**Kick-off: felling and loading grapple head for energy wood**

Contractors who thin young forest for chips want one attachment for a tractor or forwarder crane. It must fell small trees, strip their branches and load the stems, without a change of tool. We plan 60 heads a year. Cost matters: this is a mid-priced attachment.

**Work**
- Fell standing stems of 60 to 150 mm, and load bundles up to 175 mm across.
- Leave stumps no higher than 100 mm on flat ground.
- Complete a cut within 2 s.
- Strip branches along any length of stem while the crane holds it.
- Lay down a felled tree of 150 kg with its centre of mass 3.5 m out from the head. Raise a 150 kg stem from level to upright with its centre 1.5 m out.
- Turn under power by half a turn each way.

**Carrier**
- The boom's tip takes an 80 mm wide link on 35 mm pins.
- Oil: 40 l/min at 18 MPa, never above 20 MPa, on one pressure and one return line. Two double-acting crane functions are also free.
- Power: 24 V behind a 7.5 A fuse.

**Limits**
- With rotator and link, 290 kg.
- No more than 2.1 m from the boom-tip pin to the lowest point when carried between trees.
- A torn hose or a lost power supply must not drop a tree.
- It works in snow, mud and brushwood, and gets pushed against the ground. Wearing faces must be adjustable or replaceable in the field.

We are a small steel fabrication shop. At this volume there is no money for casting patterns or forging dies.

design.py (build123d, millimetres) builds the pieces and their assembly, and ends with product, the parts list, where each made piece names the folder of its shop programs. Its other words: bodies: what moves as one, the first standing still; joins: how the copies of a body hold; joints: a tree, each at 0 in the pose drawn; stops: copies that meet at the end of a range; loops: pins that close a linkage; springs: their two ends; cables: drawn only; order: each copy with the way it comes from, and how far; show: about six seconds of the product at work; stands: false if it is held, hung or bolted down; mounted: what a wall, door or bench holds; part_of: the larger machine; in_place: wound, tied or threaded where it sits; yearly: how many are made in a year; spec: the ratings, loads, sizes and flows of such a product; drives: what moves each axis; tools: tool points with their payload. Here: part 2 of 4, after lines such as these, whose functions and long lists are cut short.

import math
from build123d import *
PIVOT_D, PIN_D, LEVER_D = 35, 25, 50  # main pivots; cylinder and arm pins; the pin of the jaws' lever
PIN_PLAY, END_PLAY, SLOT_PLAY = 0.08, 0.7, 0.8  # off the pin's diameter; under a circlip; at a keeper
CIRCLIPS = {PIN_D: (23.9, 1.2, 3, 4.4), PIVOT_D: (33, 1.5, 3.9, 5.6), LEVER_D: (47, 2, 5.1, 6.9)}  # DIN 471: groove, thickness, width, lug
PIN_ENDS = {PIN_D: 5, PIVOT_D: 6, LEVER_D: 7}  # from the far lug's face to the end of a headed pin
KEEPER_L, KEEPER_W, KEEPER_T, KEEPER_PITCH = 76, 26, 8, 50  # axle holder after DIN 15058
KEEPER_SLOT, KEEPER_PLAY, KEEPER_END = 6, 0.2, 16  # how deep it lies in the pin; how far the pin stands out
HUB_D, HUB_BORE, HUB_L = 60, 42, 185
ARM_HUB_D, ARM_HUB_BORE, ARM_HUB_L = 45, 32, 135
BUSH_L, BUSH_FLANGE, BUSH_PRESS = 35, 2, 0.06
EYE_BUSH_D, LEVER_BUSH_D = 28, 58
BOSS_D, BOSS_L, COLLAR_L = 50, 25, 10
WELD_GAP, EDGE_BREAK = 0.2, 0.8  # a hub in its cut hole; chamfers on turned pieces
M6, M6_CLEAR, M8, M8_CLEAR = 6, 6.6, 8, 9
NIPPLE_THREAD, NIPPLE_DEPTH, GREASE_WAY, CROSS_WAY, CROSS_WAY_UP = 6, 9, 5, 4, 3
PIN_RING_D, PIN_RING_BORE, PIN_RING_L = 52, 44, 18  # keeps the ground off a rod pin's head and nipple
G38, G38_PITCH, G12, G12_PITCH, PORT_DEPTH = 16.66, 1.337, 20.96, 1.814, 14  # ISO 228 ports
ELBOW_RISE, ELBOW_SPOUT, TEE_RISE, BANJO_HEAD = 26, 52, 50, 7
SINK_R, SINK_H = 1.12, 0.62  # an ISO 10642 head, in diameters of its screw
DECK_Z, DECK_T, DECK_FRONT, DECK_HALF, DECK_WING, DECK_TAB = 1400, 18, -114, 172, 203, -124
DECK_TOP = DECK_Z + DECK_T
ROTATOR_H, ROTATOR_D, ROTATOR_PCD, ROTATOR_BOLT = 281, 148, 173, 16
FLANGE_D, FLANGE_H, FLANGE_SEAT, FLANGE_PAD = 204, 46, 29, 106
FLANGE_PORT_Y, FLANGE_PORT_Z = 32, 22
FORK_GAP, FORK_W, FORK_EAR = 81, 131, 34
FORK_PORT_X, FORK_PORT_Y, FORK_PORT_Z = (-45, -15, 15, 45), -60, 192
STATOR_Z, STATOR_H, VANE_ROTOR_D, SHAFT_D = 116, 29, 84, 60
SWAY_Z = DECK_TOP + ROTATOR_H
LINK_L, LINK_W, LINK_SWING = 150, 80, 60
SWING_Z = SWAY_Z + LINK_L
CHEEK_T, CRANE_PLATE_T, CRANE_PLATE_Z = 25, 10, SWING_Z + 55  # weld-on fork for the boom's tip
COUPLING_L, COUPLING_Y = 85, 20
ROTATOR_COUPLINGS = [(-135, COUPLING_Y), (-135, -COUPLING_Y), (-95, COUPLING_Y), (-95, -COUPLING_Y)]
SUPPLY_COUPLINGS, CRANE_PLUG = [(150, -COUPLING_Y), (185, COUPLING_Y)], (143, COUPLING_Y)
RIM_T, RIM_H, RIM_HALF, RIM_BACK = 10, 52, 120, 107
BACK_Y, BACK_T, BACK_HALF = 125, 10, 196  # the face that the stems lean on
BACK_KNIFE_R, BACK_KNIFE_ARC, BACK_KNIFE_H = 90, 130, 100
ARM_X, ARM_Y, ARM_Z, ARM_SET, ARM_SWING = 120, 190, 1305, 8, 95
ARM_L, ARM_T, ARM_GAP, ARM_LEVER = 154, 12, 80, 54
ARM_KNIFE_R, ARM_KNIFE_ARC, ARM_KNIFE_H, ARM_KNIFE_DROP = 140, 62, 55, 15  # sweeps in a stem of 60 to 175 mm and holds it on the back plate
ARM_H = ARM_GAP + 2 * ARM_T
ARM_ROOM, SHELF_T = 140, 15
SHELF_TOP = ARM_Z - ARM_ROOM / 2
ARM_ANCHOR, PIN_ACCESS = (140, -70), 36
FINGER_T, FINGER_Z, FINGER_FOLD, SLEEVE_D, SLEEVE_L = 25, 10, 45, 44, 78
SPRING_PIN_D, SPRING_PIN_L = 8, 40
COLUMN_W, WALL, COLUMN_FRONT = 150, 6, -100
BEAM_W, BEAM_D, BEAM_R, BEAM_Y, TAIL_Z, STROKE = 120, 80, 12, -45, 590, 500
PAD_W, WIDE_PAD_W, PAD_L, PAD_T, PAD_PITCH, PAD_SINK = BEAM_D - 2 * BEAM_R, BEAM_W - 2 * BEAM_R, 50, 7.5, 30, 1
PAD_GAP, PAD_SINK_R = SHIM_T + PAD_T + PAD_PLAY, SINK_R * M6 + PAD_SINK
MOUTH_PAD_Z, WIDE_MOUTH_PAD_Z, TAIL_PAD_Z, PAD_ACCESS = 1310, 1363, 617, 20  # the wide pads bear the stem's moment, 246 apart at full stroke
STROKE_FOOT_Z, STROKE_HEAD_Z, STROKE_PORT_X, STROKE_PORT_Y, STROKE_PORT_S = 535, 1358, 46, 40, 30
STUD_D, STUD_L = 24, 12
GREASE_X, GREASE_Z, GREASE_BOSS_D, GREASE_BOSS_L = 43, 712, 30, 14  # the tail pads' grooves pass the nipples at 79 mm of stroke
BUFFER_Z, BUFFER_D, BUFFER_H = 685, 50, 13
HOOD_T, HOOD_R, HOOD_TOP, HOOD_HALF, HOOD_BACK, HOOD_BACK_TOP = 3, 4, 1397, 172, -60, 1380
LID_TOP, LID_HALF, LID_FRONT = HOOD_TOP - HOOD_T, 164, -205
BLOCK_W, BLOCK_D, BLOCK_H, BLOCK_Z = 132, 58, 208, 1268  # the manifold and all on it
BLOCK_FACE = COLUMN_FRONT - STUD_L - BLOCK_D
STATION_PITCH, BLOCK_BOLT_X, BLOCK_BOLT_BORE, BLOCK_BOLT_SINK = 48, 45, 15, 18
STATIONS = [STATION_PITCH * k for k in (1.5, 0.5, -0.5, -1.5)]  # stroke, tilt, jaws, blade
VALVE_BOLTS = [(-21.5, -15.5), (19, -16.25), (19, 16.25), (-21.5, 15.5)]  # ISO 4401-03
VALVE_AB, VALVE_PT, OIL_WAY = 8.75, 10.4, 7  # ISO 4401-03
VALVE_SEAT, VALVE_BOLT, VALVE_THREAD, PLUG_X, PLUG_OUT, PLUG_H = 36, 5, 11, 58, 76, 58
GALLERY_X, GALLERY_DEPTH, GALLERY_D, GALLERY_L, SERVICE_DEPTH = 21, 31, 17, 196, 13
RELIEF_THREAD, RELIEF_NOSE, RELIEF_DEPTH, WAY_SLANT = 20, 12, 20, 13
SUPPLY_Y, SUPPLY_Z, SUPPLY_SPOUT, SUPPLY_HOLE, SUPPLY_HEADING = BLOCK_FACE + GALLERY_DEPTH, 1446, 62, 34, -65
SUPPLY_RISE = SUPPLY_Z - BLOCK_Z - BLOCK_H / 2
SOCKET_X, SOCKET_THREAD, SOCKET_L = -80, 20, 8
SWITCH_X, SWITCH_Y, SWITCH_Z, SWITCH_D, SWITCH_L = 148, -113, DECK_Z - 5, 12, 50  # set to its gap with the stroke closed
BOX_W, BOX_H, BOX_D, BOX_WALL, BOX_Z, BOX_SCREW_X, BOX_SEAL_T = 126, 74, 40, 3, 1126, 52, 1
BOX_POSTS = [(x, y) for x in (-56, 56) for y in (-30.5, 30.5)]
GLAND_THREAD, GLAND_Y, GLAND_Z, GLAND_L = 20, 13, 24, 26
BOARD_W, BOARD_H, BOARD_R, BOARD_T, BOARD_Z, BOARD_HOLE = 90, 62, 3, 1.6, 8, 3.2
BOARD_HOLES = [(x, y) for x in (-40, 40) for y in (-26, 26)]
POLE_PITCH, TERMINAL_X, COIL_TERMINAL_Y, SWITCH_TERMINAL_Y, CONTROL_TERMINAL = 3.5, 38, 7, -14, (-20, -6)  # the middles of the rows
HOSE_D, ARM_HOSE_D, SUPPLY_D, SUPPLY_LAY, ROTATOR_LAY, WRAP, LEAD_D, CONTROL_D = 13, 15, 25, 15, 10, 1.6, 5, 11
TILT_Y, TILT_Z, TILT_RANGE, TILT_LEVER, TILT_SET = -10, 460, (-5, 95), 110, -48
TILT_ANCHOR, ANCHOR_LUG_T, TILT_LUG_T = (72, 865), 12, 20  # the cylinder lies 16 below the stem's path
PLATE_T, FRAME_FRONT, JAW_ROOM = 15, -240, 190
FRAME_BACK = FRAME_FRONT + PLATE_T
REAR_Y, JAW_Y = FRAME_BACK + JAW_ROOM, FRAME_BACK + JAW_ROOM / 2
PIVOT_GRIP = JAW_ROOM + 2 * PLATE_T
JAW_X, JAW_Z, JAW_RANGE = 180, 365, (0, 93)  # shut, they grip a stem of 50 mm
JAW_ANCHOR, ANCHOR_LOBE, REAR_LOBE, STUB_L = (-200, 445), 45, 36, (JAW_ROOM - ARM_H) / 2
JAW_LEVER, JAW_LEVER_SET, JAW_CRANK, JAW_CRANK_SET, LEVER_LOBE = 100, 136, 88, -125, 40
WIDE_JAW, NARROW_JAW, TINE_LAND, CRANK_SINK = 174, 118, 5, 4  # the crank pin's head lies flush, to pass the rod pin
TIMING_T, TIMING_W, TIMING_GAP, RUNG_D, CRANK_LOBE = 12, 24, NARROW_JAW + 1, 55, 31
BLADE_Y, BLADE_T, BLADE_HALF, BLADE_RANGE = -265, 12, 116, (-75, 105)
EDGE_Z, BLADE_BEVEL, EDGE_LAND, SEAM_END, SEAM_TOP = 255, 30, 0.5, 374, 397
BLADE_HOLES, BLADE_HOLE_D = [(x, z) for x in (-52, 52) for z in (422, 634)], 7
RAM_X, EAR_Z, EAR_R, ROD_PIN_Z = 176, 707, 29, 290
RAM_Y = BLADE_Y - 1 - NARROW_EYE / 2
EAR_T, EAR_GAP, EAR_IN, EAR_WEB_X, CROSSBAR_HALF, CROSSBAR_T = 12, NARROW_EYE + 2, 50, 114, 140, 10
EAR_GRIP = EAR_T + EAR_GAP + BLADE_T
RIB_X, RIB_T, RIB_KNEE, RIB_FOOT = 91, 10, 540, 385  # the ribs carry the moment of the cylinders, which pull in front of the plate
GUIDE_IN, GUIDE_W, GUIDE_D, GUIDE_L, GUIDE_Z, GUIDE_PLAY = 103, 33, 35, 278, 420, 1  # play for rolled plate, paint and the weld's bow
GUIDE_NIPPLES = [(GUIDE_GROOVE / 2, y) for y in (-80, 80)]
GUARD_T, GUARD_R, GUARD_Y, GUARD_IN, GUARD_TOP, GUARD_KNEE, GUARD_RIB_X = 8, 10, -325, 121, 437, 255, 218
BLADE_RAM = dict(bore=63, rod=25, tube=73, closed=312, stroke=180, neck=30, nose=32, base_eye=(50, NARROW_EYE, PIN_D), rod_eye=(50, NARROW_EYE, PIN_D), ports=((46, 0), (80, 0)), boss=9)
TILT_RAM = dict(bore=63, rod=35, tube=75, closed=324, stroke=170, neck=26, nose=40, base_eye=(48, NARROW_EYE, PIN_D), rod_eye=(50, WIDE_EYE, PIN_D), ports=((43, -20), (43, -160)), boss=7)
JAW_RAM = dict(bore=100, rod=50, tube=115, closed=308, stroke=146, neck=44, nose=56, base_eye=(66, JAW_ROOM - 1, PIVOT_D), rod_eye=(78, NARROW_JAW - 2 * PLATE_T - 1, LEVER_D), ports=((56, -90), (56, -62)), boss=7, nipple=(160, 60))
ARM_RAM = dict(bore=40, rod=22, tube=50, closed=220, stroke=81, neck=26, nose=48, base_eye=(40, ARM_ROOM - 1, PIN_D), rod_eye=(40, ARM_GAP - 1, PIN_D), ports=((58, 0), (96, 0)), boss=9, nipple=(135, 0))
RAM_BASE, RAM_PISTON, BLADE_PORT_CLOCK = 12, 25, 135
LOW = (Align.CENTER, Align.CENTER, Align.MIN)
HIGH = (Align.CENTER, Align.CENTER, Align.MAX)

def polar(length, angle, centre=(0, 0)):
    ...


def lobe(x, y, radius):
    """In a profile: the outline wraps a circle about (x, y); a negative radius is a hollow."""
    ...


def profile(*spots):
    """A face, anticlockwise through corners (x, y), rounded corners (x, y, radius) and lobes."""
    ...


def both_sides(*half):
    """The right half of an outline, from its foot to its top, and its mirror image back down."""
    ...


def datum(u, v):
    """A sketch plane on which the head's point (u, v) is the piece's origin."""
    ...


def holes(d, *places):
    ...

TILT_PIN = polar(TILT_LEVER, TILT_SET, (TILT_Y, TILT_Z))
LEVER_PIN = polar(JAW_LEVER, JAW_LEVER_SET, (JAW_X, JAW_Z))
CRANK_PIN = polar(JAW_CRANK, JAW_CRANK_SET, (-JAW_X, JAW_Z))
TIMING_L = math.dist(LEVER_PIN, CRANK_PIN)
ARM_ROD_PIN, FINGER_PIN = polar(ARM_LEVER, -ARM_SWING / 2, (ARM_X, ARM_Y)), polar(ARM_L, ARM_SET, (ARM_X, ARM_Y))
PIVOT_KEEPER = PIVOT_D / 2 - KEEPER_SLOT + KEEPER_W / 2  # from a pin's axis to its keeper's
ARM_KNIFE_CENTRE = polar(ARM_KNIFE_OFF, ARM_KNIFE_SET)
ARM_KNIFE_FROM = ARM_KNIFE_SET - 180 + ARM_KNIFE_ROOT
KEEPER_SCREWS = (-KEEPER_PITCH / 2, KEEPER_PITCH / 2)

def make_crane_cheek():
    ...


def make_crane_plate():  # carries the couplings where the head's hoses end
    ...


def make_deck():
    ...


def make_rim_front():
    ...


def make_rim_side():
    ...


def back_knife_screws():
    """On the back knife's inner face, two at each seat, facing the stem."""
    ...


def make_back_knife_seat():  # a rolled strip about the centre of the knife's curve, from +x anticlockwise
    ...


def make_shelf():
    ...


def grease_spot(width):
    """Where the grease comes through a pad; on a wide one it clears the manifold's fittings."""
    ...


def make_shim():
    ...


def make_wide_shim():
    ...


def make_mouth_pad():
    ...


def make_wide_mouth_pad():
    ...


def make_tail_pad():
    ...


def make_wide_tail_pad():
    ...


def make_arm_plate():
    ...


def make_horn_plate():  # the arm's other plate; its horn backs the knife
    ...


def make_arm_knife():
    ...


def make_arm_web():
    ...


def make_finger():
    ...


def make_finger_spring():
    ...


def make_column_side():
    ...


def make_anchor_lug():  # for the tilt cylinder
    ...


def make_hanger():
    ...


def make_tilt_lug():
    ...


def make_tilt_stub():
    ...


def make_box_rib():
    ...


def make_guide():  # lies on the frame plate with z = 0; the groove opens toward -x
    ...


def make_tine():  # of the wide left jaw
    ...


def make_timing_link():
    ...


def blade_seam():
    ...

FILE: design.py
def make_blade_plate():
    with BuildPart() as plate:
        with BuildSketch(datum(0, EDGE_Z)):
            add(profile(*both_sides((BLADE_HALF, SEAM_END), (BLADE_HALF, EAR_Z - EAR_R, 6), lobe(RAM_X, EAR_Z, EAR_R))))
            with BuildLine():
                seam = blade_seam()
                Line(seam @ 0, seam @ 1)
            make_face(mode=Mode.SUBTRACT)
            holes(PIN_D, (-RAM_X, EAR_Z), (RAM_X, EAR_Z))
            holes(BLADE_HOLE_D, *BLADE_HOLES)
        extrude(amount=BLADE_T)
    return plate.part


def make_knife():
    with BuildPart() as knife:
        with BuildSketch(datum(0, EDGE_Z)):
            with BuildLine():
                seam = blade_seam()
                Polyline(seam @ 0, (-BLADE_HALF, EDGE_Z), (BLADE_HALF, EDGE_Z), seam @ 1)
            make_face()
        extrude(amount=BLADE_T)
        with BuildSketch(Plane.YZ):
            add(profile((0, EDGE_LAND), ((BLADE_T - EDGE_LAND) / math.tan(math.radians(BLADE_BEVEL)), BLADE_T), (0, BLADE_T)))
        extrude(amount=BLADE_HALF, both=True, mode=Mode.SUBTRACT)
    return knife.part


def make_blade_rib():
    top = EAR_Z + EAR_R
    with BuildPart() as rib:
        with BuildSketch(datum(0, EAR_Z)):
            add(profile((0, top), (-EAR_GAP, top), (-EAR_GAP, RIB_KNEE, 100), (-6, RIB_FOOT, 4), (0, RIB_FOOT)))
        extrude(amount=RIB_T)
    return rib.part


def make_ear():
    with BuildPart() as ear:
        with BuildSketch(datum(RAM_X, EAR_Z)):
            add(profile((103, EAR_Z - EAR_R, 10), lobe(RAM_X, EAR_Z, EAR_R), (EAR_IN, EAR_Z + EAR_R), (EAR_IN, EAR_Z + 5, 6)))
            holes(PIN_D, (RAM_X, EAR_Z))
        extrude(amount=EAR_T)
    return ear.part


def make_ear_web():
    with BuildPart() as web:
        with BuildSketch():
            Rectangle(EAR_GAP, 2 * EAR_R - 6, align=Align.MAX)
        extrude(amount=EAR_T)
    return web.part


def make_crossbar():
    with BuildPart() as bar:
        with BuildSketch():
            RectangleRounded(2 * CROSSBAR_HALF, EAR_GRIP, 4, align=(Align.CENTER, Align.MAX))
        extrude(amount=CROSSBAR_T)
    return bar.part


# ================================================================ hubs, bosses, pins
def sleeve(d, bore, length, greased=False):
    with BuildPart() as tube:
        Cylinder(d / 2, length)
        Hole(bore / 2)
        chamfer(tube.edges().filter_by(GeomType.CIRCLE), EDGE_BREAK)
        if greased:
            with Locations(Plane.YZ.offset(d / 2)):
                Hole(NIPPLE_THREAD / 2, (d - bore) / 2 + 2)
    return tube.part


def make_pivot_hub():
    return sleeve(HUB_D, HUB_BORE, HUB_L, greased=True)


def make_arm_hub():
    return sleeve(ARM_HUB_D, ARM_HUB_BORE, ARM_HUB_L, greased=True)


def make_finger_sleeve():
    return sleeve(SLEEVE_D, EYE_BUSH_D, SLEEVE_L)


def make_pin_boss():
    return sleeve(BOSS_D, PIN_D, BOSS_L)


def make_foot_collar():  # widens the seat of the stroke cylinder's pin in the column's side
    return sleeve(BOSS_D, PIN_D, COLLAR_L)


def make_weld_stud():
    return sleeve(STUD_D, M8, STUD_L)


def make_grease_boss():
    return sleeve(GREASE_BOSS_D, NIPPLE_THREAD, GREASE_BOSS_L)


def make_pin_ring():
    return sleeve(PIN_RING_D, PIN_RING_BORE, PIN_RING_L)


def make_keeper():
    with BuildPart() as keeper:
        with BuildSketch():
            RectangleRounded(KEEPER_L, KEEPER_W, 5)
            holes(M8_CLEAR, *((x, 0) for x in KEEPER_SCREWS))
        extrude(amount=KEEPER_T)
    return keeper.part


# diameter, grip, head diameter, head height, depth of the grease way
PINS = {
    "Crane pin": (PIVOT_D, FORK_W, 45, 5, 55),
    "Rod pin": (PIN_D, FRAME_BACK - GUARD_Y, 42, 5, 52),
    "Ear pin": (PIN_D, EAR_GRIP, 30, 3, 28),
    "Lever pin": (LEVER_D, TIMING_GAP + 2 * TIMING_T + 1, 58, 4, 55),
    "Crank pin": (PIVOT_D, WIDE_JAW - CRANK_SINK, HUB_BORE - 1, CRANK_SINK, 0),
    "Beam pin": (PIN_D, BEAM_W, 32, 4, 55),
    "Arm pin": (PIN_D, ARM_H, 32, 4, 55),
    "Cross pin": (PIN_D, COLUMN_W + 2 * COLLAR_L, 32, 4, 0),
    "Deck pin": (PIN_D, DECK_TOP - SHELF_TOP + SHELF_T, 32, 4, 0),
}


def headed_pin(d, grip, head_d, head_h, way):
    groove, ring = CIRCLIPS[d][:2]
    with BuildPart() as pin:
        Cylinder(head_d / 2, head_h, align=LOW)
        Cylinder((d - PIN_PLAY) / 2, grip + PIN_ENDS[d], align=HIGH)
        ends = pin.edges().filter_by(GeomType.CIRCLE).group_by(Axis.Z)
        chamfer(ends[0] + ends[-1], EDGE_BREAK)
        with BuildSketch(Plane.XY.offset(-grip - END_PLAY)):  # DIN 471 groove
            Circle(d / 2)
            holes(groove, (0, 0))
        extrude(amount=-ring - 0.1, mode=Mode.SUBTRACT)
        if way:
            with Locations((0, 0, head_h)):
                CounterBoreHole(GREASE_WAY / 2, NIPPLE_THREAD / 2, NIPPLE_DEPTH, way)
            with Locations(Plane.YZ.shift_origin((0, 0, head_h - way + CROSS_WAY_UP))):
                Cylinder(CROSS_WAY / 2, d, align=LOW, mode=Mode.SUBTRACT)
    return pin.part


def make_crane_pin():
    return headed_pin(*PINS["Crane pin"])


def make_rod_pin():
    return headed_pin(*PINS["Rod pin"])


def make_ear_pin():
    return headed_pin(*PINS["Ear pin"])


def make_lever_pin():
    return headed_pin(*PINS["Lever pin"])


def make_crank_pin():
    return headed_pin(*PINS["Crank pin"])


def make_beam_pin():
    return headed_pin(*PINS["Beam pin"])


def make_arm_pin():
    return headed_pin(*PINS["Arm pin"])


def make_cross_pin():
    return headed_pin(*PINS["Cross pin"])


def make_deck_pin():
    return headed_pin(*PINS["Deck pin"])


def make_pivot_pin():
    """Flush at one end; a keeper lies in the slot at the other, on the side of -y."""
    d = PIVOT_D
    with BuildPart() as pin:
        with Locations((0, 0, KEEPER_END)):
            Cylinder((d - PIN_PLAY) / 2, PIVOT_GRIP + KEEPER_END - 1, align=HIGH)
        chamfer(pin.edges().filter_by(GeomType.CIRCLE), 1)
        with Locations((0, KEEPER_SLOT + KEEPER_PLAY - d / 2, KEEPER_T / 2)):
            Box(d, d, KEEPER_T + SLOT_PLAY, align=(Align.CENTER, Align.MAX, Align.CENTER), mode=Mode.SUBTRACT)
    return pin.part


# ================================================================ bought: rotator and link
def make_rotator_case():
    with BuildPart() as case:
        with BuildSketch(Plane.XZ):
            r, top = ROTATOR_D / 2, STATOR_Z + STATOR_H
            add(profile((0, 80), (50, 80), (r, 99, 5), (r, STATOR_Z, 2), (61, STATOR_Z), (61, top), (r, top, 2), (r, top + 21, 3), (57, top + 23, 4), (52, 222, 8), (0, 222)))
        revolve(axis=Axis.Z)
        with Locations((0, 0, STATOR_Z)):  # the bolts that clamp the stack
            with PolarLocations(66, 8, 22.5):
                Cylinder(6.5, STATOR_H, align=LOW)
        with BuildSketch(Plane.YZ, mode=Mode.PRIVATE) as fork:
            add(profile(*both_sides((48, 170), (FORK_W / 2, 226, 20), (FORK_W / 2, ROTATOR_H + FORK_EAR), (FORK_GAP / 2, ROTATOR_H + FORK_EAR), (FORK_GAP / 2, 222, 14))))
        with BuildSketch(Plane.XZ, mode=Mode.PRIVATE) as ear:
            add(profile(*both_sides((30, 170), (FORK_EAR + 1, 225, 30), lobe(0, ROTATOR_H, FORK_EAR))))
            holes(PIVOT_D, (0, ROTATOR_H))
        add(extrude(fork.sketch, FORK_W, both=True, mode=Mode.PRIVATE) & extrude(ear.sketch, FORK_W, both=True, mode=Mode.PRIVATE))
        with BuildSketch(Plane.XZ.offset(-FORK_PORT_Y)):
            with Locations((0, FORK_PORT_Z)):
                SlotCenterToCenter(2 * FORK_PORT_X[-1], 27)
        extrude(amount=-40)
        with Locations(*(Plane.XZ.offset(-FORK_PORT_Y) * Location((x, FORK_PORT_Z)) for x in FORK_PORT_X)):
            Hole(G38 / 2, PORT_DEPTH)
        with BuildSketch(Plane.XZ):  # room for the shaft and its two thrust bearings
            add(profile((0, 80), (SHAFT_D / 2 + 0.05, 80), (SHAFT_D / 2 + 0.05, STATOR_Z - 8), (42.5, STATOR_Z - 8), (42.5, top + 8), (SHAFT_D / 2 + 0.05, top + 8), (SHAFT_D / 2 + 0.05, 176), (0, 176)))
        revolve(axis=Axis.Z, mode=Mode.SUBTRACT)
        with BuildSketch(Plane.XY.offset(STATOR_Z)):  # the two working chambers
            Ellipse(55, 42.6)
        extrude(amount=STATOR_H, mode=Mode.SUBTRACT)
    return case.part


def make_rotator_shaft():
    with BuildPart() as shaft:
        with BuildSketch(Plane.XZ):
            r, top = FLANGE_D / 2, STATOR_Z + STATOR_H
            add(profile((0, 0), (r, 0), (r, FLANGE_H, 4), (52, FLANGE_H, 5), (46, 78, 2), (SHAFT_D / 2, 78), (SHAFT_D / 2, STATOR_Z + 0.1), (VANE_ROTOR_D / 2, STATOR_Z + 0.1), (VANE_ROTOR_D / 2, top - 0.1), (SHAFT_D / 2, top - 0.1), (SHAFT_D / 2, 174), (0, 174)))
        revolve(axis=Axis.Z)
        with BuildSketch():
            RectangleRounded(2 * FLANGE_PAD, 2 * FLANGE_PORT_Y + 30, 3)
        extrude(amount=FLANGE_H - 6)
        with Locations((0, 0, FLANGE_H)):
            with PolarLocations(ROTATOR_PCD / 2, 6):
                CounterBoreHole(8.5, 13, FLANGE_H - FLANGE_SEAT)
        with Locations(*(Plane(origin=(s * FLANGE_PAD, y, FLANGE_PORT_Z), z_dir=(s, 0, 0)) for s in (-1, 1) for y in (-FLANGE_PORT_Y, FLANGE_PORT_Y))):
            Hole(G38 / 2, PORT_DEPTH)
        with Locations(*((0, s * (VANE_ROTOR_D / 2 - 8), STATOR_Z + 0.1) for s in (-1, 1))):  # slots for the vanes
            Box(10, 24, STATOR_H - 0.2, align=LOW, mode=Mode.SUBTRACT)
    return shaft.part


def make_rotator_vane():
    with BuildPart() as vane:
        Box(10, 20, STATOR_H - 0.2, align=(Align.CENTER, Align.MIN, Align.MIN))
        fillet(vane.edges().filter_by(Axis.Z).group_by(Axis.Y)[-1], 4)
    return vane.part


def make_rotator_bearing():  # roller thrust bearing 60 x 85 x 8
    with BuildPart() as bearing:
        Cylinder(42.5, 8, align=LOW)
        Hole(SHAFT_D / 2 + 0.05)
    return bearing.part


def make_crane_link():  # its lower eye lies along y at the origin
    with BuildPart() as link:
        with BuildSketch(Plane.XY, Plane.XY.offset(LINK_L)):
            RectangleRounded(46, 46, 12)
        extrude(link.pending_faces[0], amount=LINK_L)
        with Locations(Plane.XZ, Plane.YZ.shift_origin((0, 0, LINK_L))):
            Cylinder(32, LINK_W)
            Cylinder(PIVOT_D / 2, LINK_W, mode=Mode.SUBTRACT)
    return link.part


# ================================================================ bought: cylinders (the rod runs along x, the pins along z)
def ram_barrel(ram, clock=0):
    """clock turns the ports and the pipe to the rod's side from +z about the axis."""
    r, end, (eye_d, eye_w, pin) = ram["tube"] / 2, ram["closed"] - ram["nose"], ram["base_eye"]
    with BuildPart() as barrel:
        with Locations(Plane.YZ.offset(ram["neck"])):
            Cylinder(r, end - ram["neck"], align=LOW)
        fillet(barrel.edges().filter_by(GeomType.CIRCLE), 4)
        with BuildSketch():
            add(profile(lobe(0, 0, eye_d / 2), (ram["neck"] + 2, -eye_d / 2 + 4), (ram["neck"] + 2, eye_d / 2 - 4)))
        extrude(amount=min(eye_w, eye_d - 10) / 2, both=True)
        Cylinder(eye_d / 2 + 0.5, eye_w)
        with Locations(Rot(clock, 0, 0)):
            for s, angle in ram["ports"]:
                with Locations(Rot(angle, 0, 0) * Pos(s, 0, r + ram["boss"])):
                    Cylinder(12, ram["boss"] + 5, align=HIGH)
                    Hole(G38 / 2, PORT_DEPTH - 1.5)
            start, angle = ram["ports"][-1] if ram["ports"] else (ram["neck"] - 12, 0)
            with Locations(Rot(angle, 0, 0) * Location(Plane.YZ.offset(start + 10)) * Pos(0, r + 1.5)):
                Cylinder(5, end - 34 - start, align=LOW)
        if "nipple" in ram:  # on the base eye, at an angle from the rod and a height along the pin
            with Locations(Rot(0, 0, ram["nipple"][0]) * Location(Plane.YZ.offset(eye_d / 2)) * Pos(0, ram["nipple"][1])):
                add(make_nipple())
        if not ram["ports"]:  # a foot block with both ports, below the beam
            with Locations((STROKE_PORT_S, (STROKE_PORT_Y - 24) / 2, 0)):
                Box(2 * (ram["neck"] - STROKE_PORT_S), STROKE_PORT_Y + 24, eye_w - 2)
            with Locations(*(Plane(origin=(STROKE_PORT_S, STROKE_PORT_Y, z), z_dir=(0, 1, 0)) for z in (-STROKE_PORT_X, STROKE_PORT_X))):
                Hole(G38 / 2, PORT_DEPTH)
        Cylinder(pin / 2, eye_w, mode=Mode.SUBTRACT)
        with Locations(Plane.YZ.offset(ram["neck"] + RAM_BASE)):
            Cylinder(ram["bore"] / 2, RAM_PISTON + ram["stroke"], align=LOW, mode=Mode.SUBTRACT)
            Cylinder(ram["rod"] / 2 + 0.05, end, align=LOW, mode=Mode.SUBTRACT)
    return barrel.part


def ram_rod(ram):
    """About the pin of its eye."""
    tail, (eye_d, eye_w, pin) = ram["closed"] - ram["neck"] - RAM_BASE, ram["rod_eye"]
    with BuildPart() as rod:
        with Locations(Plane.YZ.offset(-tail)):
            Cylinder(ram["bore"] / 2 - 0.05, RAM_PISTON, align=LOW)
            Cylinder(ram["rod"] / 2 - 0.02, tail - pin / 2 - 2, align=LOW)
        Cylinder(eye_d / 2, eye_w)
        Cylinder(pin / 2, eye_w, mode=Mode.SUBTRACT)
    return rod.part


# ================================================================ bought: fittings, valves, wiring
def hexagon(across_flats, height, plane=Plane.XY):
    with BuildSketch(plane) as nut:
        RegularPolygon(across_flats / 2, 6, major_radius=False)
    return Solid.extrude(nut.sketch.face(), plane.z_dir * height)


def elbow(thread, rises, spout, hose):
    """A banjo with the hose's ferrule: only its hollow bolt turns. The bolt points down, each hose leaves along +x."""
    with BuildPart() as fitting:
        Cylinder(thread / 2, PORT_DEPTH - 2, align=HIGH)
        Cylinder(thread / 2 + 3, rises[-1] + hose / 2 + 1, align=LOW)
        add(hexagon(round(thread + 5), BANJO_HEAD, Plane.XY.offset(rises[-1] + hose / 2 + 1)))
        for rise in rises:
            mouth = Plane.YZ.shift_origin((0, 0, rise))
            add(hexagon(hose + 3, 13, mouth.offset(hose / 2 + 3)))
            with Locations(mouth):
                Cylinder(hose / 2 - 1.5, spout, align=LOW)
            with Locations(mouth.offset(spout)):
                Cylinder(hose / 2 + 1, spout - hose / 2 - 18, align=HIGH)
                Hole(3.5, spout)
        with Locations((0, 0, rises[-1] + 4.5)):
            Cylinder(4.5, rises[-1] + 2 * PORT_DEPTH, align=HIGH, mode=Mode.SUBTRACT)
    return fitting.part


def make_hose_elbow():
    return elbow(G38, [ELBOW_RISE], ELBOW_SPOUT, 18)


def make_twin_elbow():
    return elbow(G38, [ELBOW_RISE, TEE_RISE], ELBOW_SPOUT, 18)


def make_supply_elbow():
    return elbow(G12, [SUPPLY_RISE], SUPPLY_SPOUT, SUPPLY_D)


def coupling(thread):
    """Screwed up into the crane plate; the line leaves downward."""
    with BuildPart() as body:
        Cylinder(thread / 2, CRANE_PLATE_T + 4, align=LOW)
        add(hexagon(27, -10))
        Cylinder(15, 45, align=HIGH)
        Cylinder(12.5, COUPLING_L, align=HIGH)
        Hole(4)
    return body.part


def make_quick_coupling():
    return coupling(G12)


def make_crane_plug():
    return coupling(SOCKET_THREAD)


def make_lid_socket():  # with the angled plug of the control cable on it
    rise = SUPPLY_Z - LID_TOP
    with BuildPart() as socket:
        Cylinder(SOCKET_THREAD / 2, SOCKET_L, align=HIGH)
        Cylinder(14, rise + 20, align=LOW)
        fillet(socket.edges().group_by(Axis.Z)[-1], 6)
        with Locations(Plane.YZ.shift_origin((0, 0, rise))):
            Cylinder(SUPPLY_D / 2 + 0.5, SUPPLY_SPOUT, align=LOW)
    return socket.part


def make_valve():  # ISO 4401-03, the spool along x
    with BuildPart() as valve:
        Box(66, STATION_PITCH - 2, 48, align=LOW)
        with Locations(Plane.YZ.shift_origin((0, 0, 24))):
            Cylinder(22, 172)
            Cylinder(13, 204)
        with Locations((-PLUG_X, 0, PLUG_H), (PLUG_X, 0, PLUG_H)):  # the coils' plugs
            Box(2 * (PLUG_OUT - PLUG_X), 28, 26)
        with Locations(*((x, y, 48) for x, y in VALVE_BOLTS)):
            CounterBoreHole(2.75, 4.75, 48 - VALVE_SEAT)
        with Locations((-VALVE_AB, 0), (VALVE_AB, 0), (0, -VALVE_PT), (0, VALVE_PT)):
            Cylinder(OIL_WAY / 2, 12, align=LOW, mode=Mode.SUBTRACT)
    return valve.part


def make_relief_valve():
    with BuildPart() as valve:
        Cylinder(RELIEF_THREAD / 2, 14, align=HIGH)
        Cylinder(RELIEF_NOSE / 2 - 0.03, BLOCK_W / 2 + 4, align=HIGH)
        add(hexagon(22, 12))
        Cylinder(8, 36, align=LOW)
    return valve.part


def make_junction_box():
    with BuildPart() as box:
        with BuildSketch():
            RectangleRounded(BOX_W, BOX_H, 6)
        extrude(amount=BOX_D)
        with BuildSketch(Plane.XY.offset(BOX_WALL)):
            RectangleRounded(BOX_W - 2 * BOX_WALL, BOX_H - 2 * BOX_WALL, 3)
            holes(10, *BOX_POSTS)
        extrude(amount=BOX_D, mode=Mode.SUBTRACT)
        with Locations(*BOARD_HOLES):
            Cylinder(3.5, BOARD_Z, align=LOW)
        with Locations(*((x, y, BOARD_Z) for x, y in BOARD_HOLES)):
            Hole(1.5, 6)
        with Locations(*((x, y, BOX_D) for x, y in BOX_POSTS)):
            Hole(2, 12)
        with Locations((-BOX_SCREW_X, 0, BOX_WALL), (BOX_SCREW_X, 0, BOX_WALL)):
            Hole(2.75, BOX_WALL)
        with Locations(*(Plane(origin=(s * BOX_W / 2, y, GLAND_Z), z_dir=(s, 0, 0)) for s in (-1, 1) for y in (-GLAND_Y, GLAND_Y))):
            Hole(GLAND_THREAD / 2, BOX_WALL + 1)
    return box.part


def make_box_lid():
    with BuildPart() as lid:
        with BuildSketch():
            RectangleRounded(BOX_W, BOX_H, 6)
            holes(4.5, *BOX_POSTS)
        extrude(amount=BOX_WALL)
    return lid.part


def make_gland():
    with BuildPart() as gland:
        Cylinder(GLAND_THREAD / 2, BOX_WALL + 1, align=HIGH)
        add(hexagon(22, 5))
        Cylinder(10.5, GLAND_L, align=LOW)
        fillet(gland.edges().group_by(Axis.Z)[-1], 3)
        Hole(6.5)
    return gland.part


def make_switch():  # its face is at z = 0, with its lock nut
    with BuildPart() as switch:
        Cylinder(SWITCH_D / 2, SWITCH_L, align=HIGH)
        add(hexagon(17, -4, Plane.XY.offset(LID_TOP - WALL - SWITCH_Z)))
    return switch.part


def make_buffer():
    with BuildPart() as buffer:
        Cylinder(BUFFER_D / 2, BUFFER_H, align=LOW)
        fillet(buffer.edges().group_by(Axis.Z)[-1], 6)
        Cylinder(M8 / 2, STUD_L - 2, align=HIGH)
    return buffer.part


# ================================================================ bought: bushes, clips, screws
def flanged_bush(bore, seat, flange):
    with BuildPart() as bush:
        Cylinder(flange / 2, BUSH_FLANGE, align=LOW)
        Cylinder((seat + BUSH_PRESS) / 2, BUSH_L, align=HIGH)
        Hole(bore / 2)
    return bush.part


def plain_bush(bore, seat, length):  # as it sits when pressed in
    with BuildPart() as bush:
        Cylinder(seat / 2, length, align=HIGH)
        Hole(bore / 2)
    return bush.part


def circlip(d):
    groove, thickness, width, lug = CIRCLIPS[d]
    inner = groove / 2
    with BuildPart() as ring:
        with BuildSketch():
            with Locations((0, 0.2 * width)):
                Circle(inner + 0.8 * width)
            Rectangle(3 * lug, inner + lug, align=(Align.CENTER, Align.MAX))
            Circle(inner + lug, mode=Mode.INTERSECT)
            Circle(inner, mode=Mode.SUBTRACT)
            Rectangle(lug, d, align=(Align.CENTER, Align.MAX), mode=Mode.SUBTRACT)
            holes(lug / 2.2, (-lug, -inner - lug / 3), (lug, -inner - lug / 3))
        extrude(amount=-thickness)
    return ring.part


def make_nipple():
    with BuildPart() as nipple:
        with BuildSketch(Plane.XZ):
            add(profile((0, -5.5), (3, -5.5), (3, 3), (2.45, 4.4), (2.45, 5.8), (3.25, 6.8), (3.25, 7.9), (1.6, 10.5), (0, 10.5)))
        revolve(axis=Axis.Z)
        add(hexagon(7, 3))
    return nipple.part


def make_spring_pin():  # a slit tube that springs into its hole; drawn solid
    with BuildPart() as pin:
        Cylinder(SPRING_PIN_D / 2, SPRING_PIN_L, align=HIGH)
        chamfer(pin.edges().filter_by(GeomType.CIRCLE), 0.8)
    return pin.part


def cap_screw(d, length, head_d, head_h, key, dome=0.1):
    with BuildPart() as screw:
        Cylinder(head_d / 2, head_h, align=LOW)
        fillet(screw.edges().group_by(Axis.Z)[-1], dome * head_h)
        Cylinder(d / 2, length, align=HIGH)
        add(hexagon(key, -0.55 * head_h, Plane.XY.offset(head_h)), mode=Mode.SUBTRACT)
    return screw.part


def make_box_seal():
    with BuildPart() as seal:
        Cylinder(4.5, BOX_SEAL_T, align=LOW)
        Hole(VALVE_BOLT / 2)
    return seal.part


def hex_bolt(d, length, across_flats, head_h):
    with BuildPart() as bolt:
        add(hexagon(across_flats, head_h))
        Cylinder(d / 2, length, align=HIGH)
    return bolt.part


def sunk_screw(d, length, key):
    with BuildPart() as screw:
        Cone(d / 2, SINK_R * d, SINK_H * d, align=HIGH)
        Cylinder(d / 2, length, align=HIGH)
        add(hexagon(key, -0.4 * d), mode=Mode.SUBTRACT)
    return screw.part


def spiral_guard(route, d, pitch, gap, wall):
    """A flat plastic strip wound round the hoses that follow route, a list of (point, direction); its origin is the route's first point."""
    path = Wire([Edge.make_bezier(*(p - route[0][0] for p in (a, a + u * (b - a).length / 3, b - v * (b - a).length / 3, b))) for (a, u), (b, v) in zip(route, route[1:])])
    length = path.length
    steps, rails, across = 8 * int((length - pitch + gap) / pitch), [[], [], [], []], Vector(1, 1, 1)
    for k in range(steps + 1):
        for pair, ahead in (((0, 3), 0), ((1, 2), pitch - gap)):
            share = (k * pitch / 8 + ahead) / length
            centre, along = path @ share, path % share
            across = (across - along * across.dot(along)).normalized()
            for rail, r in zip(pair, (d / 2, d / 2 - wall)):
                rails[rail].append(centre + across.rotate(Axis((0, 0, 0), along), 45 * k) * r)
    skin = []
    for k in range(0, steps, 8):  # turn by turn
        edges = [Edge.make_spline(rail[k:k + 9], parameters=list(range(9))) for rail in rails]
        skin += [Face.make_surface_from_curves(a, b) for a, b in zip(edges, edges[1:] + edges[:1])]
    ends = [Face.make_surface_from_curves(Edge.make_line(rails[0][k], rails[1][k]), Edge.make_line(rails[3][k], rails[2][k])) for k in (0, -1)]
    return Solid(Shell(skin + ends)).fix()


# ================================================================ where things lie
def level(x, y, z, angle=0):
    return Location((x, y, z), (0, 0, angle))


def facing(x, y, z, out, across):
    """The piece's z points along out, its x along across."""
    return Location(Plane(origin=(x, y, z), x_dir=across, z_dir=out))


def front(x, y, z, angle=0):
    return facing(x, y, z, (0, -1, 0), (1, 0, 0)) * Rot(0, 0, angle)


def back(x, y, z, angle=0):
    return facing(x, y, z, (0, 1, 0), (-1, 0, 0)) * Rot(0, 0, angle)


def side(x, y, z, angle=0):
    return facing(x, y, z, (1, 0, 0), (0, 1, 0)) * Rot(0, 0, angle)


def round_beam(z, out, wide_z=None):
    """On the beam's four faces, narrow and wide in turn, or so far out from them."""
    return [facing(x * (BEAM_W / 2 + out), BEAM_Y + y * (BEAM_D / 2 + out), wide_z if y and wide_z else z, (x, y, 0), (-y, x, 0)) for x, y in ((1, 0), (0, 1), (-1, 0), (0, -1))]


def both_ends(middle, length):
    return [middle * Rot(flip, 0, 0) * Pos(0, 0, length / 2) for flip in (0, 180)]


def ram_eyes(base, rod, pin):
    """Where a cylinder's barrel and its rod lie."""
    return [facing(*eye, pin, Vector(rod) - Vector(base)) for eye in (base, rod)]


def ram_ports(barrel, ram, headings, clock=0):
    return [barrel * Rot(clock + angle, 0, 0) * level(s, 0, ram["tube"] / 2 + ram["boss"], heading) for (s, angle), heading in zip(ram["ports"], headings)]


HANDS = (1, -1)  # right, left
ROTATOR, TILT, STROKE_FOOT, STROKE_HEAD = level(0, 0, DECK_TOP), side(0, TILT_Y, TILT_Z, -120), (0, BEAM_Y, STROKE_FOOT_Z), (0, BEAM_Y, STROKE_HEAD_Z)
FLIPS = [Location((0, 0, ARM_Z), (0, flip, 0)) for flip in (0, 180)]  # the left arm is the right one turned over
ARMS = [flip * level(ARM_X, ARM_Y, 0, ARM_SET) for flip in FLIPS]
FINGERS = [arm * Pos(ARM_L, 0, 0) for arm in ARMS]
ARM_HUBS = [arm * Rot(0, 0, 150) for arm in ARMS]
ARM_KNIVES = [ARMS[0] * level(*ARM_KNIFE_CENTRE, ARM_GAP / 2 - ARM_KNIFE_DROP, ARM_KNIFE_FROM),  # both edges face up, and the knives cross one above the other
              ARMS[1] * level(*ARM_KNIFE_CENTRE, ARM_H / 2 + ARM_KNIFE_DROP, ARM_KNIFE_FROM + ARM_KNIFE_ARC) * Rot(180, 0, 0)]
MOUTH_SEATS = [face * Rot(0, 180, 0) for face in round_beam(MOUTH_PAD_Z, PAD_GAP, WIDE_MOUTH_PAD_Z)]  # on the column's inner faces
TAIL_SEATS = round_beam(TAIL_PAD_Z, 0)
BACK_KNIFE = level(0, BACK_Y + BACK_KNIFE_R, DECK_TOP, -90 - BACK_KNIFE_ARC / 2)
BACK_KNIFE_SCREWS = [BACK_KNIFE * Location(at) for at in back_knife_screws()]
GUIDES = [front(s * GUIDE_IN, FRAME_FRONT, GUIDE_Z, 90 - 90 * s) for s in HANDS]
PIVOT_HUBS = [TILT, front(JAW_X, JAW_Y, JAW_Z, 30), front(-JAW_X, JAW_Y, JAW_Z, 135)]
HOOD, BLOCK, BOX = level(0, COLUMN_FRONT, HOOD_TOP), front(0, BLOCK_FACE, BLOCK_Z), front(0, COLUMN_FRONT, BOX_Z)
TIMING = front((LEVER_PIN[0] + CRANK_PIN[0]) / 2, JAW_Y, (LEVER_PIN[1] + CRANK_PIN[1]) / 2, math.degrees(math.atan2(LEVER_PIN[1] - CRANK_PIN[1], LEVER_PIN[0] - CRANK_PIN[0])))
LINKS, RUNG = both_ends(TIMING, TIMING_GAP), TIMING * level(-TIMING_L / 2, 0, 0, 180)
KEYED = [side(PIVOT_GRIP / 2, TILT_Y, TILT_Z), *(back(s * JAW_X, REAR_Y + PLATE_T, JAW_Z) for s in HANDS), back(JAW_ANCHOR[0], REAR_Y + PLATE_T, JAW_ANCHOR[1], -90)]
KEEPERS = [pin * Pos(0, -PIVOT_KEEPER, 0) for pin in KEYED]
GLANDS = [BOX * facing(s * BOX_W / 2, y, GLAND_Z, (s, 0, 0), (0, 1, 0)) for s in HANDS for y in (GLAND_Y, -GLAND_Y)]

STROKE_EYES = ram_eyes(STROKE_FOOT, STROKE_HEAD, (-1, 0, 0))
TILT_EYES = ram_eyes((0, *TILT_ANCHOR), (0, *TILT_PIN), (1, 0, 0))
JAW_EYES = ram_eyes((JAW_ANCHOR[0], JAW_Y, JAW_ANCHOR[1]), (LEVER_PIN[0], JAW_Y, LEVER_PIN[1]), (0, -1, 0))
ARM_EYES = [ram_eyes((s * ARM_ANCHOR[0], ARM_ANCHOR[1], ARM_Z), (s * ARM_ROD_PIN[0], ARM_ROD_PIN[1], ARM_Z), (0, 0, 1)) for s in HANDS]
BLADE_EYES = [ram_eyes((s * RAM_X, RAM_Y, EAR_Z), (s * RAM_X, RAM_Y, ROD_PIN_Z), (0, -1, 0)) for s in HANDS]

# Each headed pin: its kind, the body whose lugs carry it, and the underside of its head.
HEADED = [
    ("Crane pin", "crane", side(FORK_W / 2, 0, SWING_Z)),
    ("Crane pin", "rotator", front(0, -FORK_W / 2, SWAY_Z)),
    *(("Rod pin", "frame", front(s * RAM_X, GUARD_Y, ROD_PIN_Z)) for s in HANDS),
    *(("Ear pin", "blade", front(s * RAM_X, BLADE_Y - EAR_GAP - EAR_T, EAR_Z)) for s in HANDS),
    ("Ear pin", "column", side(EAR_GRIP / 2, *TILT_ANCHOR)),
    ("Lever pin", "timing link", front(LEVER_PIN[0], JAW_Y - PINS["Lever pin"][1] / 2, LEVER_PIN[1])),
    ("Beam pin", "deck", side(BEAM_W / 2, *STROKE_HEAD[1:])),
    *(("Arm pin", arm, level(s * x, y, ARM_Z + ARM_H / 2)) for s, arm in zip(HANDS, ("right arm", "left arm")) for x, y in (ARM_ROD_PIN, FINGER_PIN)),
    ("Arm pin", "frame", side(ARM_H / 2, *TILT_PIN)),
    ("Crank pin", "left jaw", front(CRANK_PIN[0], JAW_Y - WIDE_JAW / 2 + CRANK_SINK, CRANK_PIN[1])),
    ("Cross pin", "column", side(COLUMN_W / 2 + COLLAR_L, *STROKE_FOOT[1:])),
    *(("Deck pin", "deck", level(s * x, y, DECK_TOP)) for s in HANDS for x, y in ((ARM_X, ARM_Y), ARM_ANCHOR)),
]
GREASED = [pin for pin in HEADED if PINS[pin[0]][4]]
NIPPLES = [
    *((body, at * Pos(0, 0, PINS[kind][3])) for kind, body, at in GREASED),
    *((body, hub * facing(HUB_D / 2, 0, 0, (1, 0, 0), (0, 1, 0))) for body, hub in zip(("column", "right jaw", "left jaw"), PIVOT_HUBS)),
    *((body, hub * facing(ARM_HUB_D / 2, 0, 0, (1, 0, 0), (0, 1, 0))) for body, hub in zip(("right arm", "left arm"), ARM_HUBS)),
]
# The nipples of the slides and the timing link but for the two on their bosses.
SLIDE_NIPPLES = [
    *(("column", front(s * GREASE_X, COLUMN_FRONT - GREASE_BOSS_L, GREASE_Z)) for s in HANDS),
    *(("column", face * Pos(x, 0, 0)) for face, x in zip(round_beam(GREASE_Z, PAD_GAP + WALL), (0, -GREASE_X, 0))),
    *(("column", seat * Location((*grease_spot(width), -WALL), (180, 0, 0))) for seat, width in zip(MOUTH_SEATS, 2 * (PAD_W, WIDE_PAD_W))),
    *(("frame", guide * Pos(*at, GUIDE_D)) for guide in GUIDES for at in GUIDE_NIPPLES),
    *(("timing link", link * facing(TIMING_L / 2 + LEVER_LOBE, 0, TIMING_T / 2, (1, 0, 0), (0, 1, 0))) for link in LINKS),
    ("timing link", RUNG * facing(RUNG_D / 2, 0, 0, (1, 0, 0), (0, 1, 0))),
]
NIPPLES += SLIDE_NIPPLES


def valve_port(hand, station):
    return BLOCK * facing(hand * BLOCK_W / 2, STATIONS[station], -SERVICE_DEPTH, (hand, 0, 0), (0, 0, -1)) * Rot(0, 0, 0 if station else -hand * 18)

# Each hose elbow by its name: the body that carries it, and its port.
ELBOWS = {
    **{f"fork {k}": ("rotator", ROTATOR * front(x, FORK_PORT_Y, FORK_PORT_Z, 120 - 4 * k)) for k, x in enumerate(FORK_PORT_X)},
    **{f"flange {s} {k}": ("deck", ROTATOR * facing(s * FLANGE_PAD, y, FLANGE_PORT_Z, (s, 0, 0), (0, *polar(1, heading)))) for s in HANDS for k, (y, heading) in enumerate(((-FLANGE_PORT_Y, 180), (FLANGE_PORT_Y, 160)))},
    **{f"arm {s} {k}": (f"{hand} arm barrel", at) for s, hand, eyes in zip(HANDS, ("right", "left"), ARM_EYES) for k, at in enumerate(ram_ports(eyes[0], ARM_RAM, (-100, -85) if s > 0 else (132, 120)))},
    **{f"valve {s} {k}": ("column", valve_port(s, k)) for s in HANDS for k in range(3)},
    **{f"stroke {s}": ("column", back(s * STROKE_PORT_X, BEAM_Y + STROKE_PORT_Y, STROKE_FOOT_Z + STROKE_PORT_S, 90)) for s in HANDS},
    **{f"tilt {k}": ("tilt barrel", at) for k, at in enumerate(ram_ports(TILT_EYES[0], TILT_RAM, (176, 184)))},
    **{f"jaw {k}": ("jaw barrel", at) for k, at in enumerate(ram_ports(JAW_EYES[0], JAW_RAM, (120, 140)))},
    **{f"blade {s} {k}": ("blade", at) for s, eyes in zip(HANDS, BLADE_EYES) for k, at in enumerate(ram_ports(eyes[0], BLADE_RAM, (130, 100) if s > 0 else (-125, 30), -s * BLADE_PORT_CLOCK))},
}
TWIN_ELBOWS = [valve_port(s, 3) for s in HANDS]
SUPPLY_ELBOWS = [level(s * GALLERY_X, SUPPLY_Y, BLOCK_Z + BLOCK_H / 2, SUPPLY_HEADING) for s in HANDS]
LID_SOCKET = level(SOCKET_X, SUPPLY_Y, LID_TOP, SUPPLY_HEADING)

# ================================================================ hoses and cables
def spot(at):
    return [round(v, 3) for v in at.position]


def way(at, local=(0, 0, 1)):
    return [round(v, 5) for v in (at * Pos(*local)).position - at.position]


def directed(points, first, last):
    """Each point with the direction of a smooth line through them all."""
    points = [Vector(*p) for p in points]
    between = [(b - a).normalized() * (c - b).length + (c - b).normalized() * (b - a).length for a, b, c in zip(points, points[1:], points[2:])]
    return [(p, Vector(*d).normalized()) for p, d in zip(points, [first, *between, last])]


def line(d, finish, start, near, far, end, far_on=None):
    """From one mouth to another, each (body, place with its x along the line); near lies on the first body, far on the second or on far_on."""
    route = directed([spot(start[1]), *near, *far, spot(end[1])], way(start[1], (1, 0, 0)), way(end[1], (-1, 0, 0)))
    return dict(d=d, finish=finish, bodies=[start[0]] * (len(near) + 1) + [far_on or end[0]] * len(far) + [end[0]], route=route)


def mouth(name):
    return ELBOWS[name][0], ELBOWS[name][1] * Pos(ELBOW_SPOUT, 0, ELBOW_RISE)


def twin(k, rise):
    return "column", TWIN_ELBOWS[k] * Pos(ELBOW_SPOUT, 0, rise)


def crane_end(at):
    return "crane", facing(*at, CRANE_PLATE_Z - COUPLING_L, (1, 0, 0), (0, 0, -1))


def terminal(x, y):
    return "column", BOX * level(x, y, BOARD_Z + 9, 0 if x > 0 else 180)


def through_gland(k, y=0, z=0):
    return [spot(GLANDS[k] * Pos(y, z, out)) for out in (GLAND_L + 6, -BOX_WALL - 1)]


def strand(loop, across, lay, angle):
    """One line of a bundle, which lies so far from the loop's middle, at an angle from across."""
    return [tuple(p + (Vector(across) - d * d.dot(Vector(across))).normalized().rotate(Axis((0, 0, 0), d), angle) * lay) for p, d in loop]


def supply_line(start, angle, near, far, end):
    *loop, last = strand(SUPPLY_LOOP, (1, 0, 0), SUPPLY_LAY, angle)
    return line(SUPPLY_D, BLACK, ("column", start), [near, *loop], [last, far], crane_end(end))


def rotator_line(port, angle, near, far, coupling):
    return line(HOSE_D, BLACK, mouth(f"fork {port}"), [*near, *strand(ROTATOR_LOOP, (0, 0, 1), ROTATOR_LAY, angle)], far, crane_end(ROTATOR_COUPLINGS[coupling]))


def handed(hand, *points):
    return [(hand * x, y, z) for x, y, z in points]


BLACK, YELLOW = "black rubber", "#f2cd14 plastic"
SUPPLY_LOOP = directed([(38, -364, 1348), (50, -364, 1225), (100, -328, 1141), (149, -283, 1050), (193, -219, 961), (230, -142, 926), (263, -47, 954), (276, 28, 1048), (275, 68, 1188), (262, 72, 1418), (232, 50, 1560)], (1, -2, -5), (-1, 0, 4))
ROTATOR_LOOP = directed([(-118, -200, 1739), (-165, -235, 1722), (-282, -191, 1721), (-271, -76, 1731)], (-2, -3, 0), (1, 3, 0))  # the slack for the link's swing
LINES = {
    "pressure": supply_line(SUPPLY_ELBOWS[1] * Pos(SUPPLY_SPOUT, 0, SUPPLY_RISE), 60, (38, -317, 1424), (201, 33, 1703), SUPPLY_COUPLINGS[1]),
    "return": supply_line(SUPPLY_ELBOWS[0] * Pos(SUPPLY_SPOUT, 0, SUPPLY_RISE), -60, (58, -313, 1403), (181, 0, 1697), SUPPLY_COUPLINGS[0]),
    "control conduit": supply_line(LID_SOCKET * Pos(SUPPLY_SPOUT, 0, SUPPLY_Z - LID_TOP), 180, (19, -298, 1413), (169, 30, 1698), CRANE_PLUG),
    "turn left": rotator_line(0, 135, [(-89, -103, 1706), (-98, -132, 1728)], [(-200, -36, 1728), (-163, -28, 1748)], 1),
    "turn right": rotator_line(1, 45, [(-64, -102, 1713), (-100, -160, 1750)], [(-193, -17, 1739), (-158, 5, 1761)], 0),
    "arms shut": rotator_line(2, -135, [(-28, -97, 1696), (-75, -147, 1731)], [(-167, -16, 1731), (-114, -19, 1768)], 3),
    "arms open": rotator_line(3, -45, [(9, -91, 1694), (-71, -147, 1744)], [(-154, 9, 1739), (-121, 16, 1760)], 2),
    "right arm shut": line(ARM_HOSE_D, YELLOW, mouth("flange 1 0"), [(159, -150, 1424), (174, -165, 1406), (185, -163, 1248), (216, -63, 1166), (277, 15, 1256), (272, -9, 1324), (255, -20, 1344)],
                           [], mouth("arm 1 0")),
    "right arm open": line(ARM_HOSE_D, YELLOW, mouth("flange 1 1"), [(146, -69, 1463), (175, -111, 1433), (191, -130, 1357), (183, -109, 1277), (209, -35, 1215), (253, 16, 1231), (274, 33, 1278), (258, 33, 1337)],
                           [], mouth("arm 1 1")),
    "left arm shut": line(ARM_HOSE_D, BLACK, mouth("flange -1 0"), [(-152, -178, 1457), (-224, -301, 1430), (-234, -287, 1295), (-240, -225, 1270), (-249, -144, 1294), (-240, -119, 1316), (-225, -97, 1339)],
                          [], mouth("arm -1 0")),
    "left arm open": line(ARM_HOSE_D, BLACK, mouth("flange -1 1"), [(-140, -66, 1472), (-190, -176, 1466), (-218, -256, 1374), (-225, -213, 1286), (-233, -132, 1283), (-235, -103, 1303), (-233, -79, 1329), (-225, -47, 1353)],
                          [], mouth("arm -1 1")),
    "stroke out": line(HOSE_D, BLACK, mouth("valve -1 0"), [(-89, -17, 1316), (-79, 21, 1296), (-43, 57, 1229), (-36, 46, 1086), (-33, 34, 879), (-35, 32, 722)], [], mouth("stroke -1")),
    "stroke in": line(HOSE_D, BLACK, mouth("valve 1 0"), [(91, -16, 1307), (82, 13, 1289), (42, 46, 1216), (28, 35, 1101), (40, 31, 877), (56, 23, 705)], [], mouth("stroke 1")),
    "tilt up": line(HOSE_D, BLACK, mouth("valve -1 1"), [(-88, -15, 1276), (-81, 41, 1239), (-73, 80, 1176), (-59, 85, 1047), (-60, 87, 964)], [], mouth("tilt 1")),
    "tilt down": line(HOSE_D, BLACK, mouth("valve 1 1"), [(92, -17, 1277), (87, 37, 1240), (75, 73, 1173), (59, 82, 1045), (60, 87, 964)], [], mouth("tilt 0")),
    # Outside the column the jaws' hoses are 520 to 560 long and the blade's 750 to 780, for the whole tilt with the blade raised.
    "jaws shut": line(HOSE_D, YELLOW, mouth("valve -1 2"), [(-97, -57, 1242), (-89, 4, 1215), (-52, 37, 1146), (-60, 20, 1000), (-55, 25, 890), (-64, 21, 842), (-97, 27, 788), (-77, 109, 624), (-110, 76, 536)],
                      [(-126, 60, 527)], mouth("jaw 0")),
    "jaws open": line(HOSE_D, YELLOW, mouth("valve 1 2"), [(93, -35, 1244), (68, 44, 1219), (7, 71, 1157), (-36, 60, 1072), (-45, 60, 942), (-38, 48, 846), (-51, 44, 813), (-72, 44, 787), (-170, 137, 660)],
                      [(-200, 49, 527), (-224, -70, 543)], mouth("jaw 1")),
    "left blade up": line(HOSE_D, YELLOW, twin(1, ELBOW_RISE), [(-93, -52, 1199), (-85, 7, 1182), (-63, 46, 1123), (-59, 46, 974), (-49, 40, 884), (-74, 40, 825), (-142, 182, 758), (-194, 205, 766), (-308, 90, 750), (-268, -17, 718)],
                          [(-193, -83, 718), (-180, -112, 720)], mouth("blade -1 0")),
    "left blade cut": line(HOSE_D, YELLOW, twin(0, TEE_RISE), [(114, -50, 1198), (90, 26, 1181), (41, 53, 1139), (-11, 34, 1068), (-35, 24, 973), (-42, 21, 866), (-49, 26, 836), (-78, 28, 790), (-108, -77, 644)],
                           [(-214, -97, 579), (-258, -96, 484), (-280, -145, 432), (-288, -247, 466)], mouth("blade -1 1"), "frame"),
    "right blade up": line(HOSE_D, YELLOW, twin(1, TEE_RISE), [(-112, -42, 1197), (-93, 35, 1180), (-46, 84, 1145), (27, 74, 1067), (46, 53, 975), (41, 50, 910), (78, 37, 827), (165, 77, 794), (295, 133, 810), (376, 92, 789), (331, -65, 762)],
                           [(219, -120, 765), (200, -137, 753)], mouth("blade 1 0")),
    "right blade cut": line(HOSE_D, YELLOW, twin(0, ELBOW_RISE), [(93, -57, 1195), (87, 6, 1174), (62, 40, 1120), (59, 23, 967), (48, 20, 887), (104, 33, 795), (144, 69, 778), (255, 137, 793), (348, 78, 784), (307, -20, 728), (278, -34, 715)],
                            [(177, -95, 671)], mouth("blade 1 1")),
    "control cable": line(CONTROL_D, BLACK, ("column", facing(SOCKET_X, SUPPLY_Y, LID_TOP - SOCKET_L, (1, 0, 0), (0, 0, -1))), [(-94, -132, 1353), (-112, -123, 1335), (-156, -118, 1283), (-140, -123, 1170), *through_gland(3)], [],
                          terminal(CONTROL_TERMINAL[0] - 4, -GLAND_Y)),
    "switch cable": line(LEAD_D + 1, BLACK, ("column", facing(SWITCH_X, SWITCH_Y, SWITCH_Z - SWITCH_L, (1, 0, 0), (0, 0, -1))), [(152, -117, 1198), (125, -122, 1135), *through_gland(1)], [], terminal(TERMINAL_X + 4, SWITCH_TERMINAL_Y)),
    **{f"coil {s} {k}": line(LEAD_D, BLACK, ("column", BLOCK * level(s * PLUG_OUT, z, PLUG_H, 90 - 90 * s)),
                             [*handed(s, (125 - 5 * k, -227 + 3 * k, BLOCK_Z + z - 16 + 3 * k), (150 - 5 * k, -176 - 4 * k, 1172), (124, -144, 1147)), *through_gland(1 - s, *polar(3.7, 135 - 90 * k))], [],
                             terminal(s * (TERMINAL_X + 4), COIL_TERMINAL_Y + (3 - 2 * k) * POLE_PITCH)) for s in HANDS for k, z in enumerate(STATIONS)},
}
GUARDS = {
    "Supply guard": ("column", SUPPLY_LOOP[:-1], (2 * SUPPLY_LAY + SUPPLY_D + 2 * WRAP, 34, 4, WRAP)),
    **{f"{name.capitalize()} guard": ("deck", LINES[name]["route"][start:-1], (ARM_HOSE_D + 2 * WRAP, 15, 2.5, WRAP)) for name, start in (("left arm shut", 1), ("left arm open", 2))},
    **{f"{name.capitalize()} guard": ("column", LINES[name]["route"][start:LINES[name]["bodies"].count("column")], (HOSE_D + 2 * WRAP, 14, 2, WRAP)) for name, start in (("jaws shut", 6), ("left blade up", 6), ("right blade up", 7), ("right blade cut", 6))},
    "Shoulder guard": ("frame", LINES["left blade cut"]["route"][-5:-1], (HOSE_D + 2 * WRAP, 14, 2, WRAP)),
}


if __name__ == "__main__":
    pins = {kind: headed_pin(*sizes) for kind, sizes in PINS.items()}
    arm_barrel, arm_rod, blade_rod, wide_mouth_pad, wide_tail_pad, box_seal = ram_barrel(ARM_RAM), ram_rod(ARM_RAM), ram_rod(BLADE_RAM), make_wide_mouth_pad(), make_wide_tail_pad(), make_box_seal()
    cheek, rim_side, shelf, boss, column_side, anchor_lug = make_crane_cheek(), make_rim_side(), make_shelf(), make_pin_boss(), make_column_side(), make_anchor_lug()
    mouth_pad, tail_pad, stud, grease_boss, keeper, pivot_hub, pivot_pin = make_mouth_pad(), make_tail_pad(), make_weld_stud(), make_grease_boss(), make_keeper(), make_pivot_hub(), make_pivot_pin()
    horn_plate, arm_knife, shim, wide_shim, collar, blade_rib = make_horn_plate(), make_arm_knife(), make_shim(), make_wide_shim(), make_foot_collar(), make_blade_rib()
    arm_plate, arm_web, arm_hub, finger, finger_sleeve, spring, spring_pin = make_arm_plate(), make_arm_web(), make_arm_hub(), make_finger(), make_finger_sleeve(), make_finger_spring(), make_spring_pin()
    hanger, tilt_lug, stub, rib, guide, tine, link = make_hanger(), make_tilt_lug(), make_tilt_stub(), make_box_rib(), make_guide(), make_tine(), make_timing_link()
    ear, ear_web, vane, bearing, valve, gland, nipple = make_ear(), make_ear_web(), make_rotator_vane(), make_rotator_bearing(), make_valve(), make_gland(), make_nipple()
    hose_elbow, twin_elbow, supply_elbow, quick_coupling = make_hose_elbow(), make_twin_elbow(), make_supply_elbow(), make_quick_coupling()
    pin_ring, back_seat, back_screw = make_pin_ring(), make_back_knife_seat(), sunk_screw(M8, 20, 5)
    pivot_bush, arm_bush = flanged_bush(PIVOT_D, HUB_BORE, 55), flanged_bush(PIN_D, ARM_HUB_BORE, 40)
    finger_bush, link_bush, lever_bush = plain_bush(PIN_D, EYE_BUSH_D, 20), plain_bush(PIVOT_D, HUB_BORE + BUSH_PRESS, BUSH_L), plain_bush(LEVER_D, LEVER_BUSH_D + BUSH_PRESS, TIMING_T)
    clips, pad_bolt, keeper_bolt, tail_screw = {d: circlip(d) for d in CIRCLIPS}, hex_bolt(M6, 12, 10, 4), hex_bolt(M8, 20, 13, 5.3), sunk_screw(M6, 16, 4)
    rotator_bolt, guide_screw, block_screw, hood_screw = cap_screw(16, 45, 24, 16, 14), sunk_screw(M8, 30, 5), cap_screw(8, 50, 13, 8, 6), cap_screw(6, 10, 10.5, 3.3, 4, 0.9)
    valve_screw, box_screw, lid_screw, board_screw = cap_screw(5, 45, 8.5, 5, 4), cap_screw(5, 10, 8.5, 5, 4), cap_screw(4, 12, 7, 4, 3), cap_screw(3, 6, 5.5, 3, 2.5)
    guards = {name: Location(route[0][0]) * spiral_guard(route, *sizes) for name, (_, route, sizes) in GUARDS.items()}
    clip_seats = {d: [at * Pos(0, 0, -PINS[kind][1] - END_PLAY - 0.05) for kind, _, at in HEADED if PINS[kind][0] == d] for d in CIRCLIPS}

    assembly = Compound(children=[
        *[side(x, 0, SWING_Z) * cheek for x in (FORK_GAP / 2, -FORK_W / 2)],  # Crane cheek
        level(0, 0, CRANE_PLATE_Z) * make_crane_plate(),  # Crane plate-1
        *[level(*at, CRANE_PLATE_Z) * quick_coupling for at in ROTATOR_COUPLINGS + SUPPLY_COUPLINGS],  # Quick coupling
        level(*CRANE_PLUG, CRANE_PLATE_Z) * make_crane_plug(),  # Crane plug-1
        level(0, 0, SWAY_Z) * make_crane_link(),  # Crane link-1
        ROTATOR * make_rotator_case(),  # Rotator case-1
        ROTATOR * make_rotator_shaft(),  # Rotator shaft-1
        *[ROTATOR * Rot(0, 0, angle) * Pos(0, VANE_ROTOR_D / 2 - 20, STATOR_Z + 0.1) * vane for angle in (0, 180)],  # Rotator vane
        *[ROTATOR * Pos(0, 0, z) * bearing for z in (STATOR_Z - 8, STATOR_Z + STATOR_H)],  # Rotator bearing
        *[ROTATOR * Pos(*polar(ROTATOR_PCD / 2, 60 * k), FLANGE_SEAT) * rotator_bolt for k in range(6)],  # Rotator bolt

        level(0, 0, DECK_Z) * make_deck(),  # Deck-1
        front(0, DECK_FRONT + RIM_T, DECK_TOP) * make_rim_front(),  # Rim front-1
        *[side(x, 0, DECK_TOP) * rim_side for x in (RIM_HALF - RIM_T, -RIM_HALF)],  # Rim side
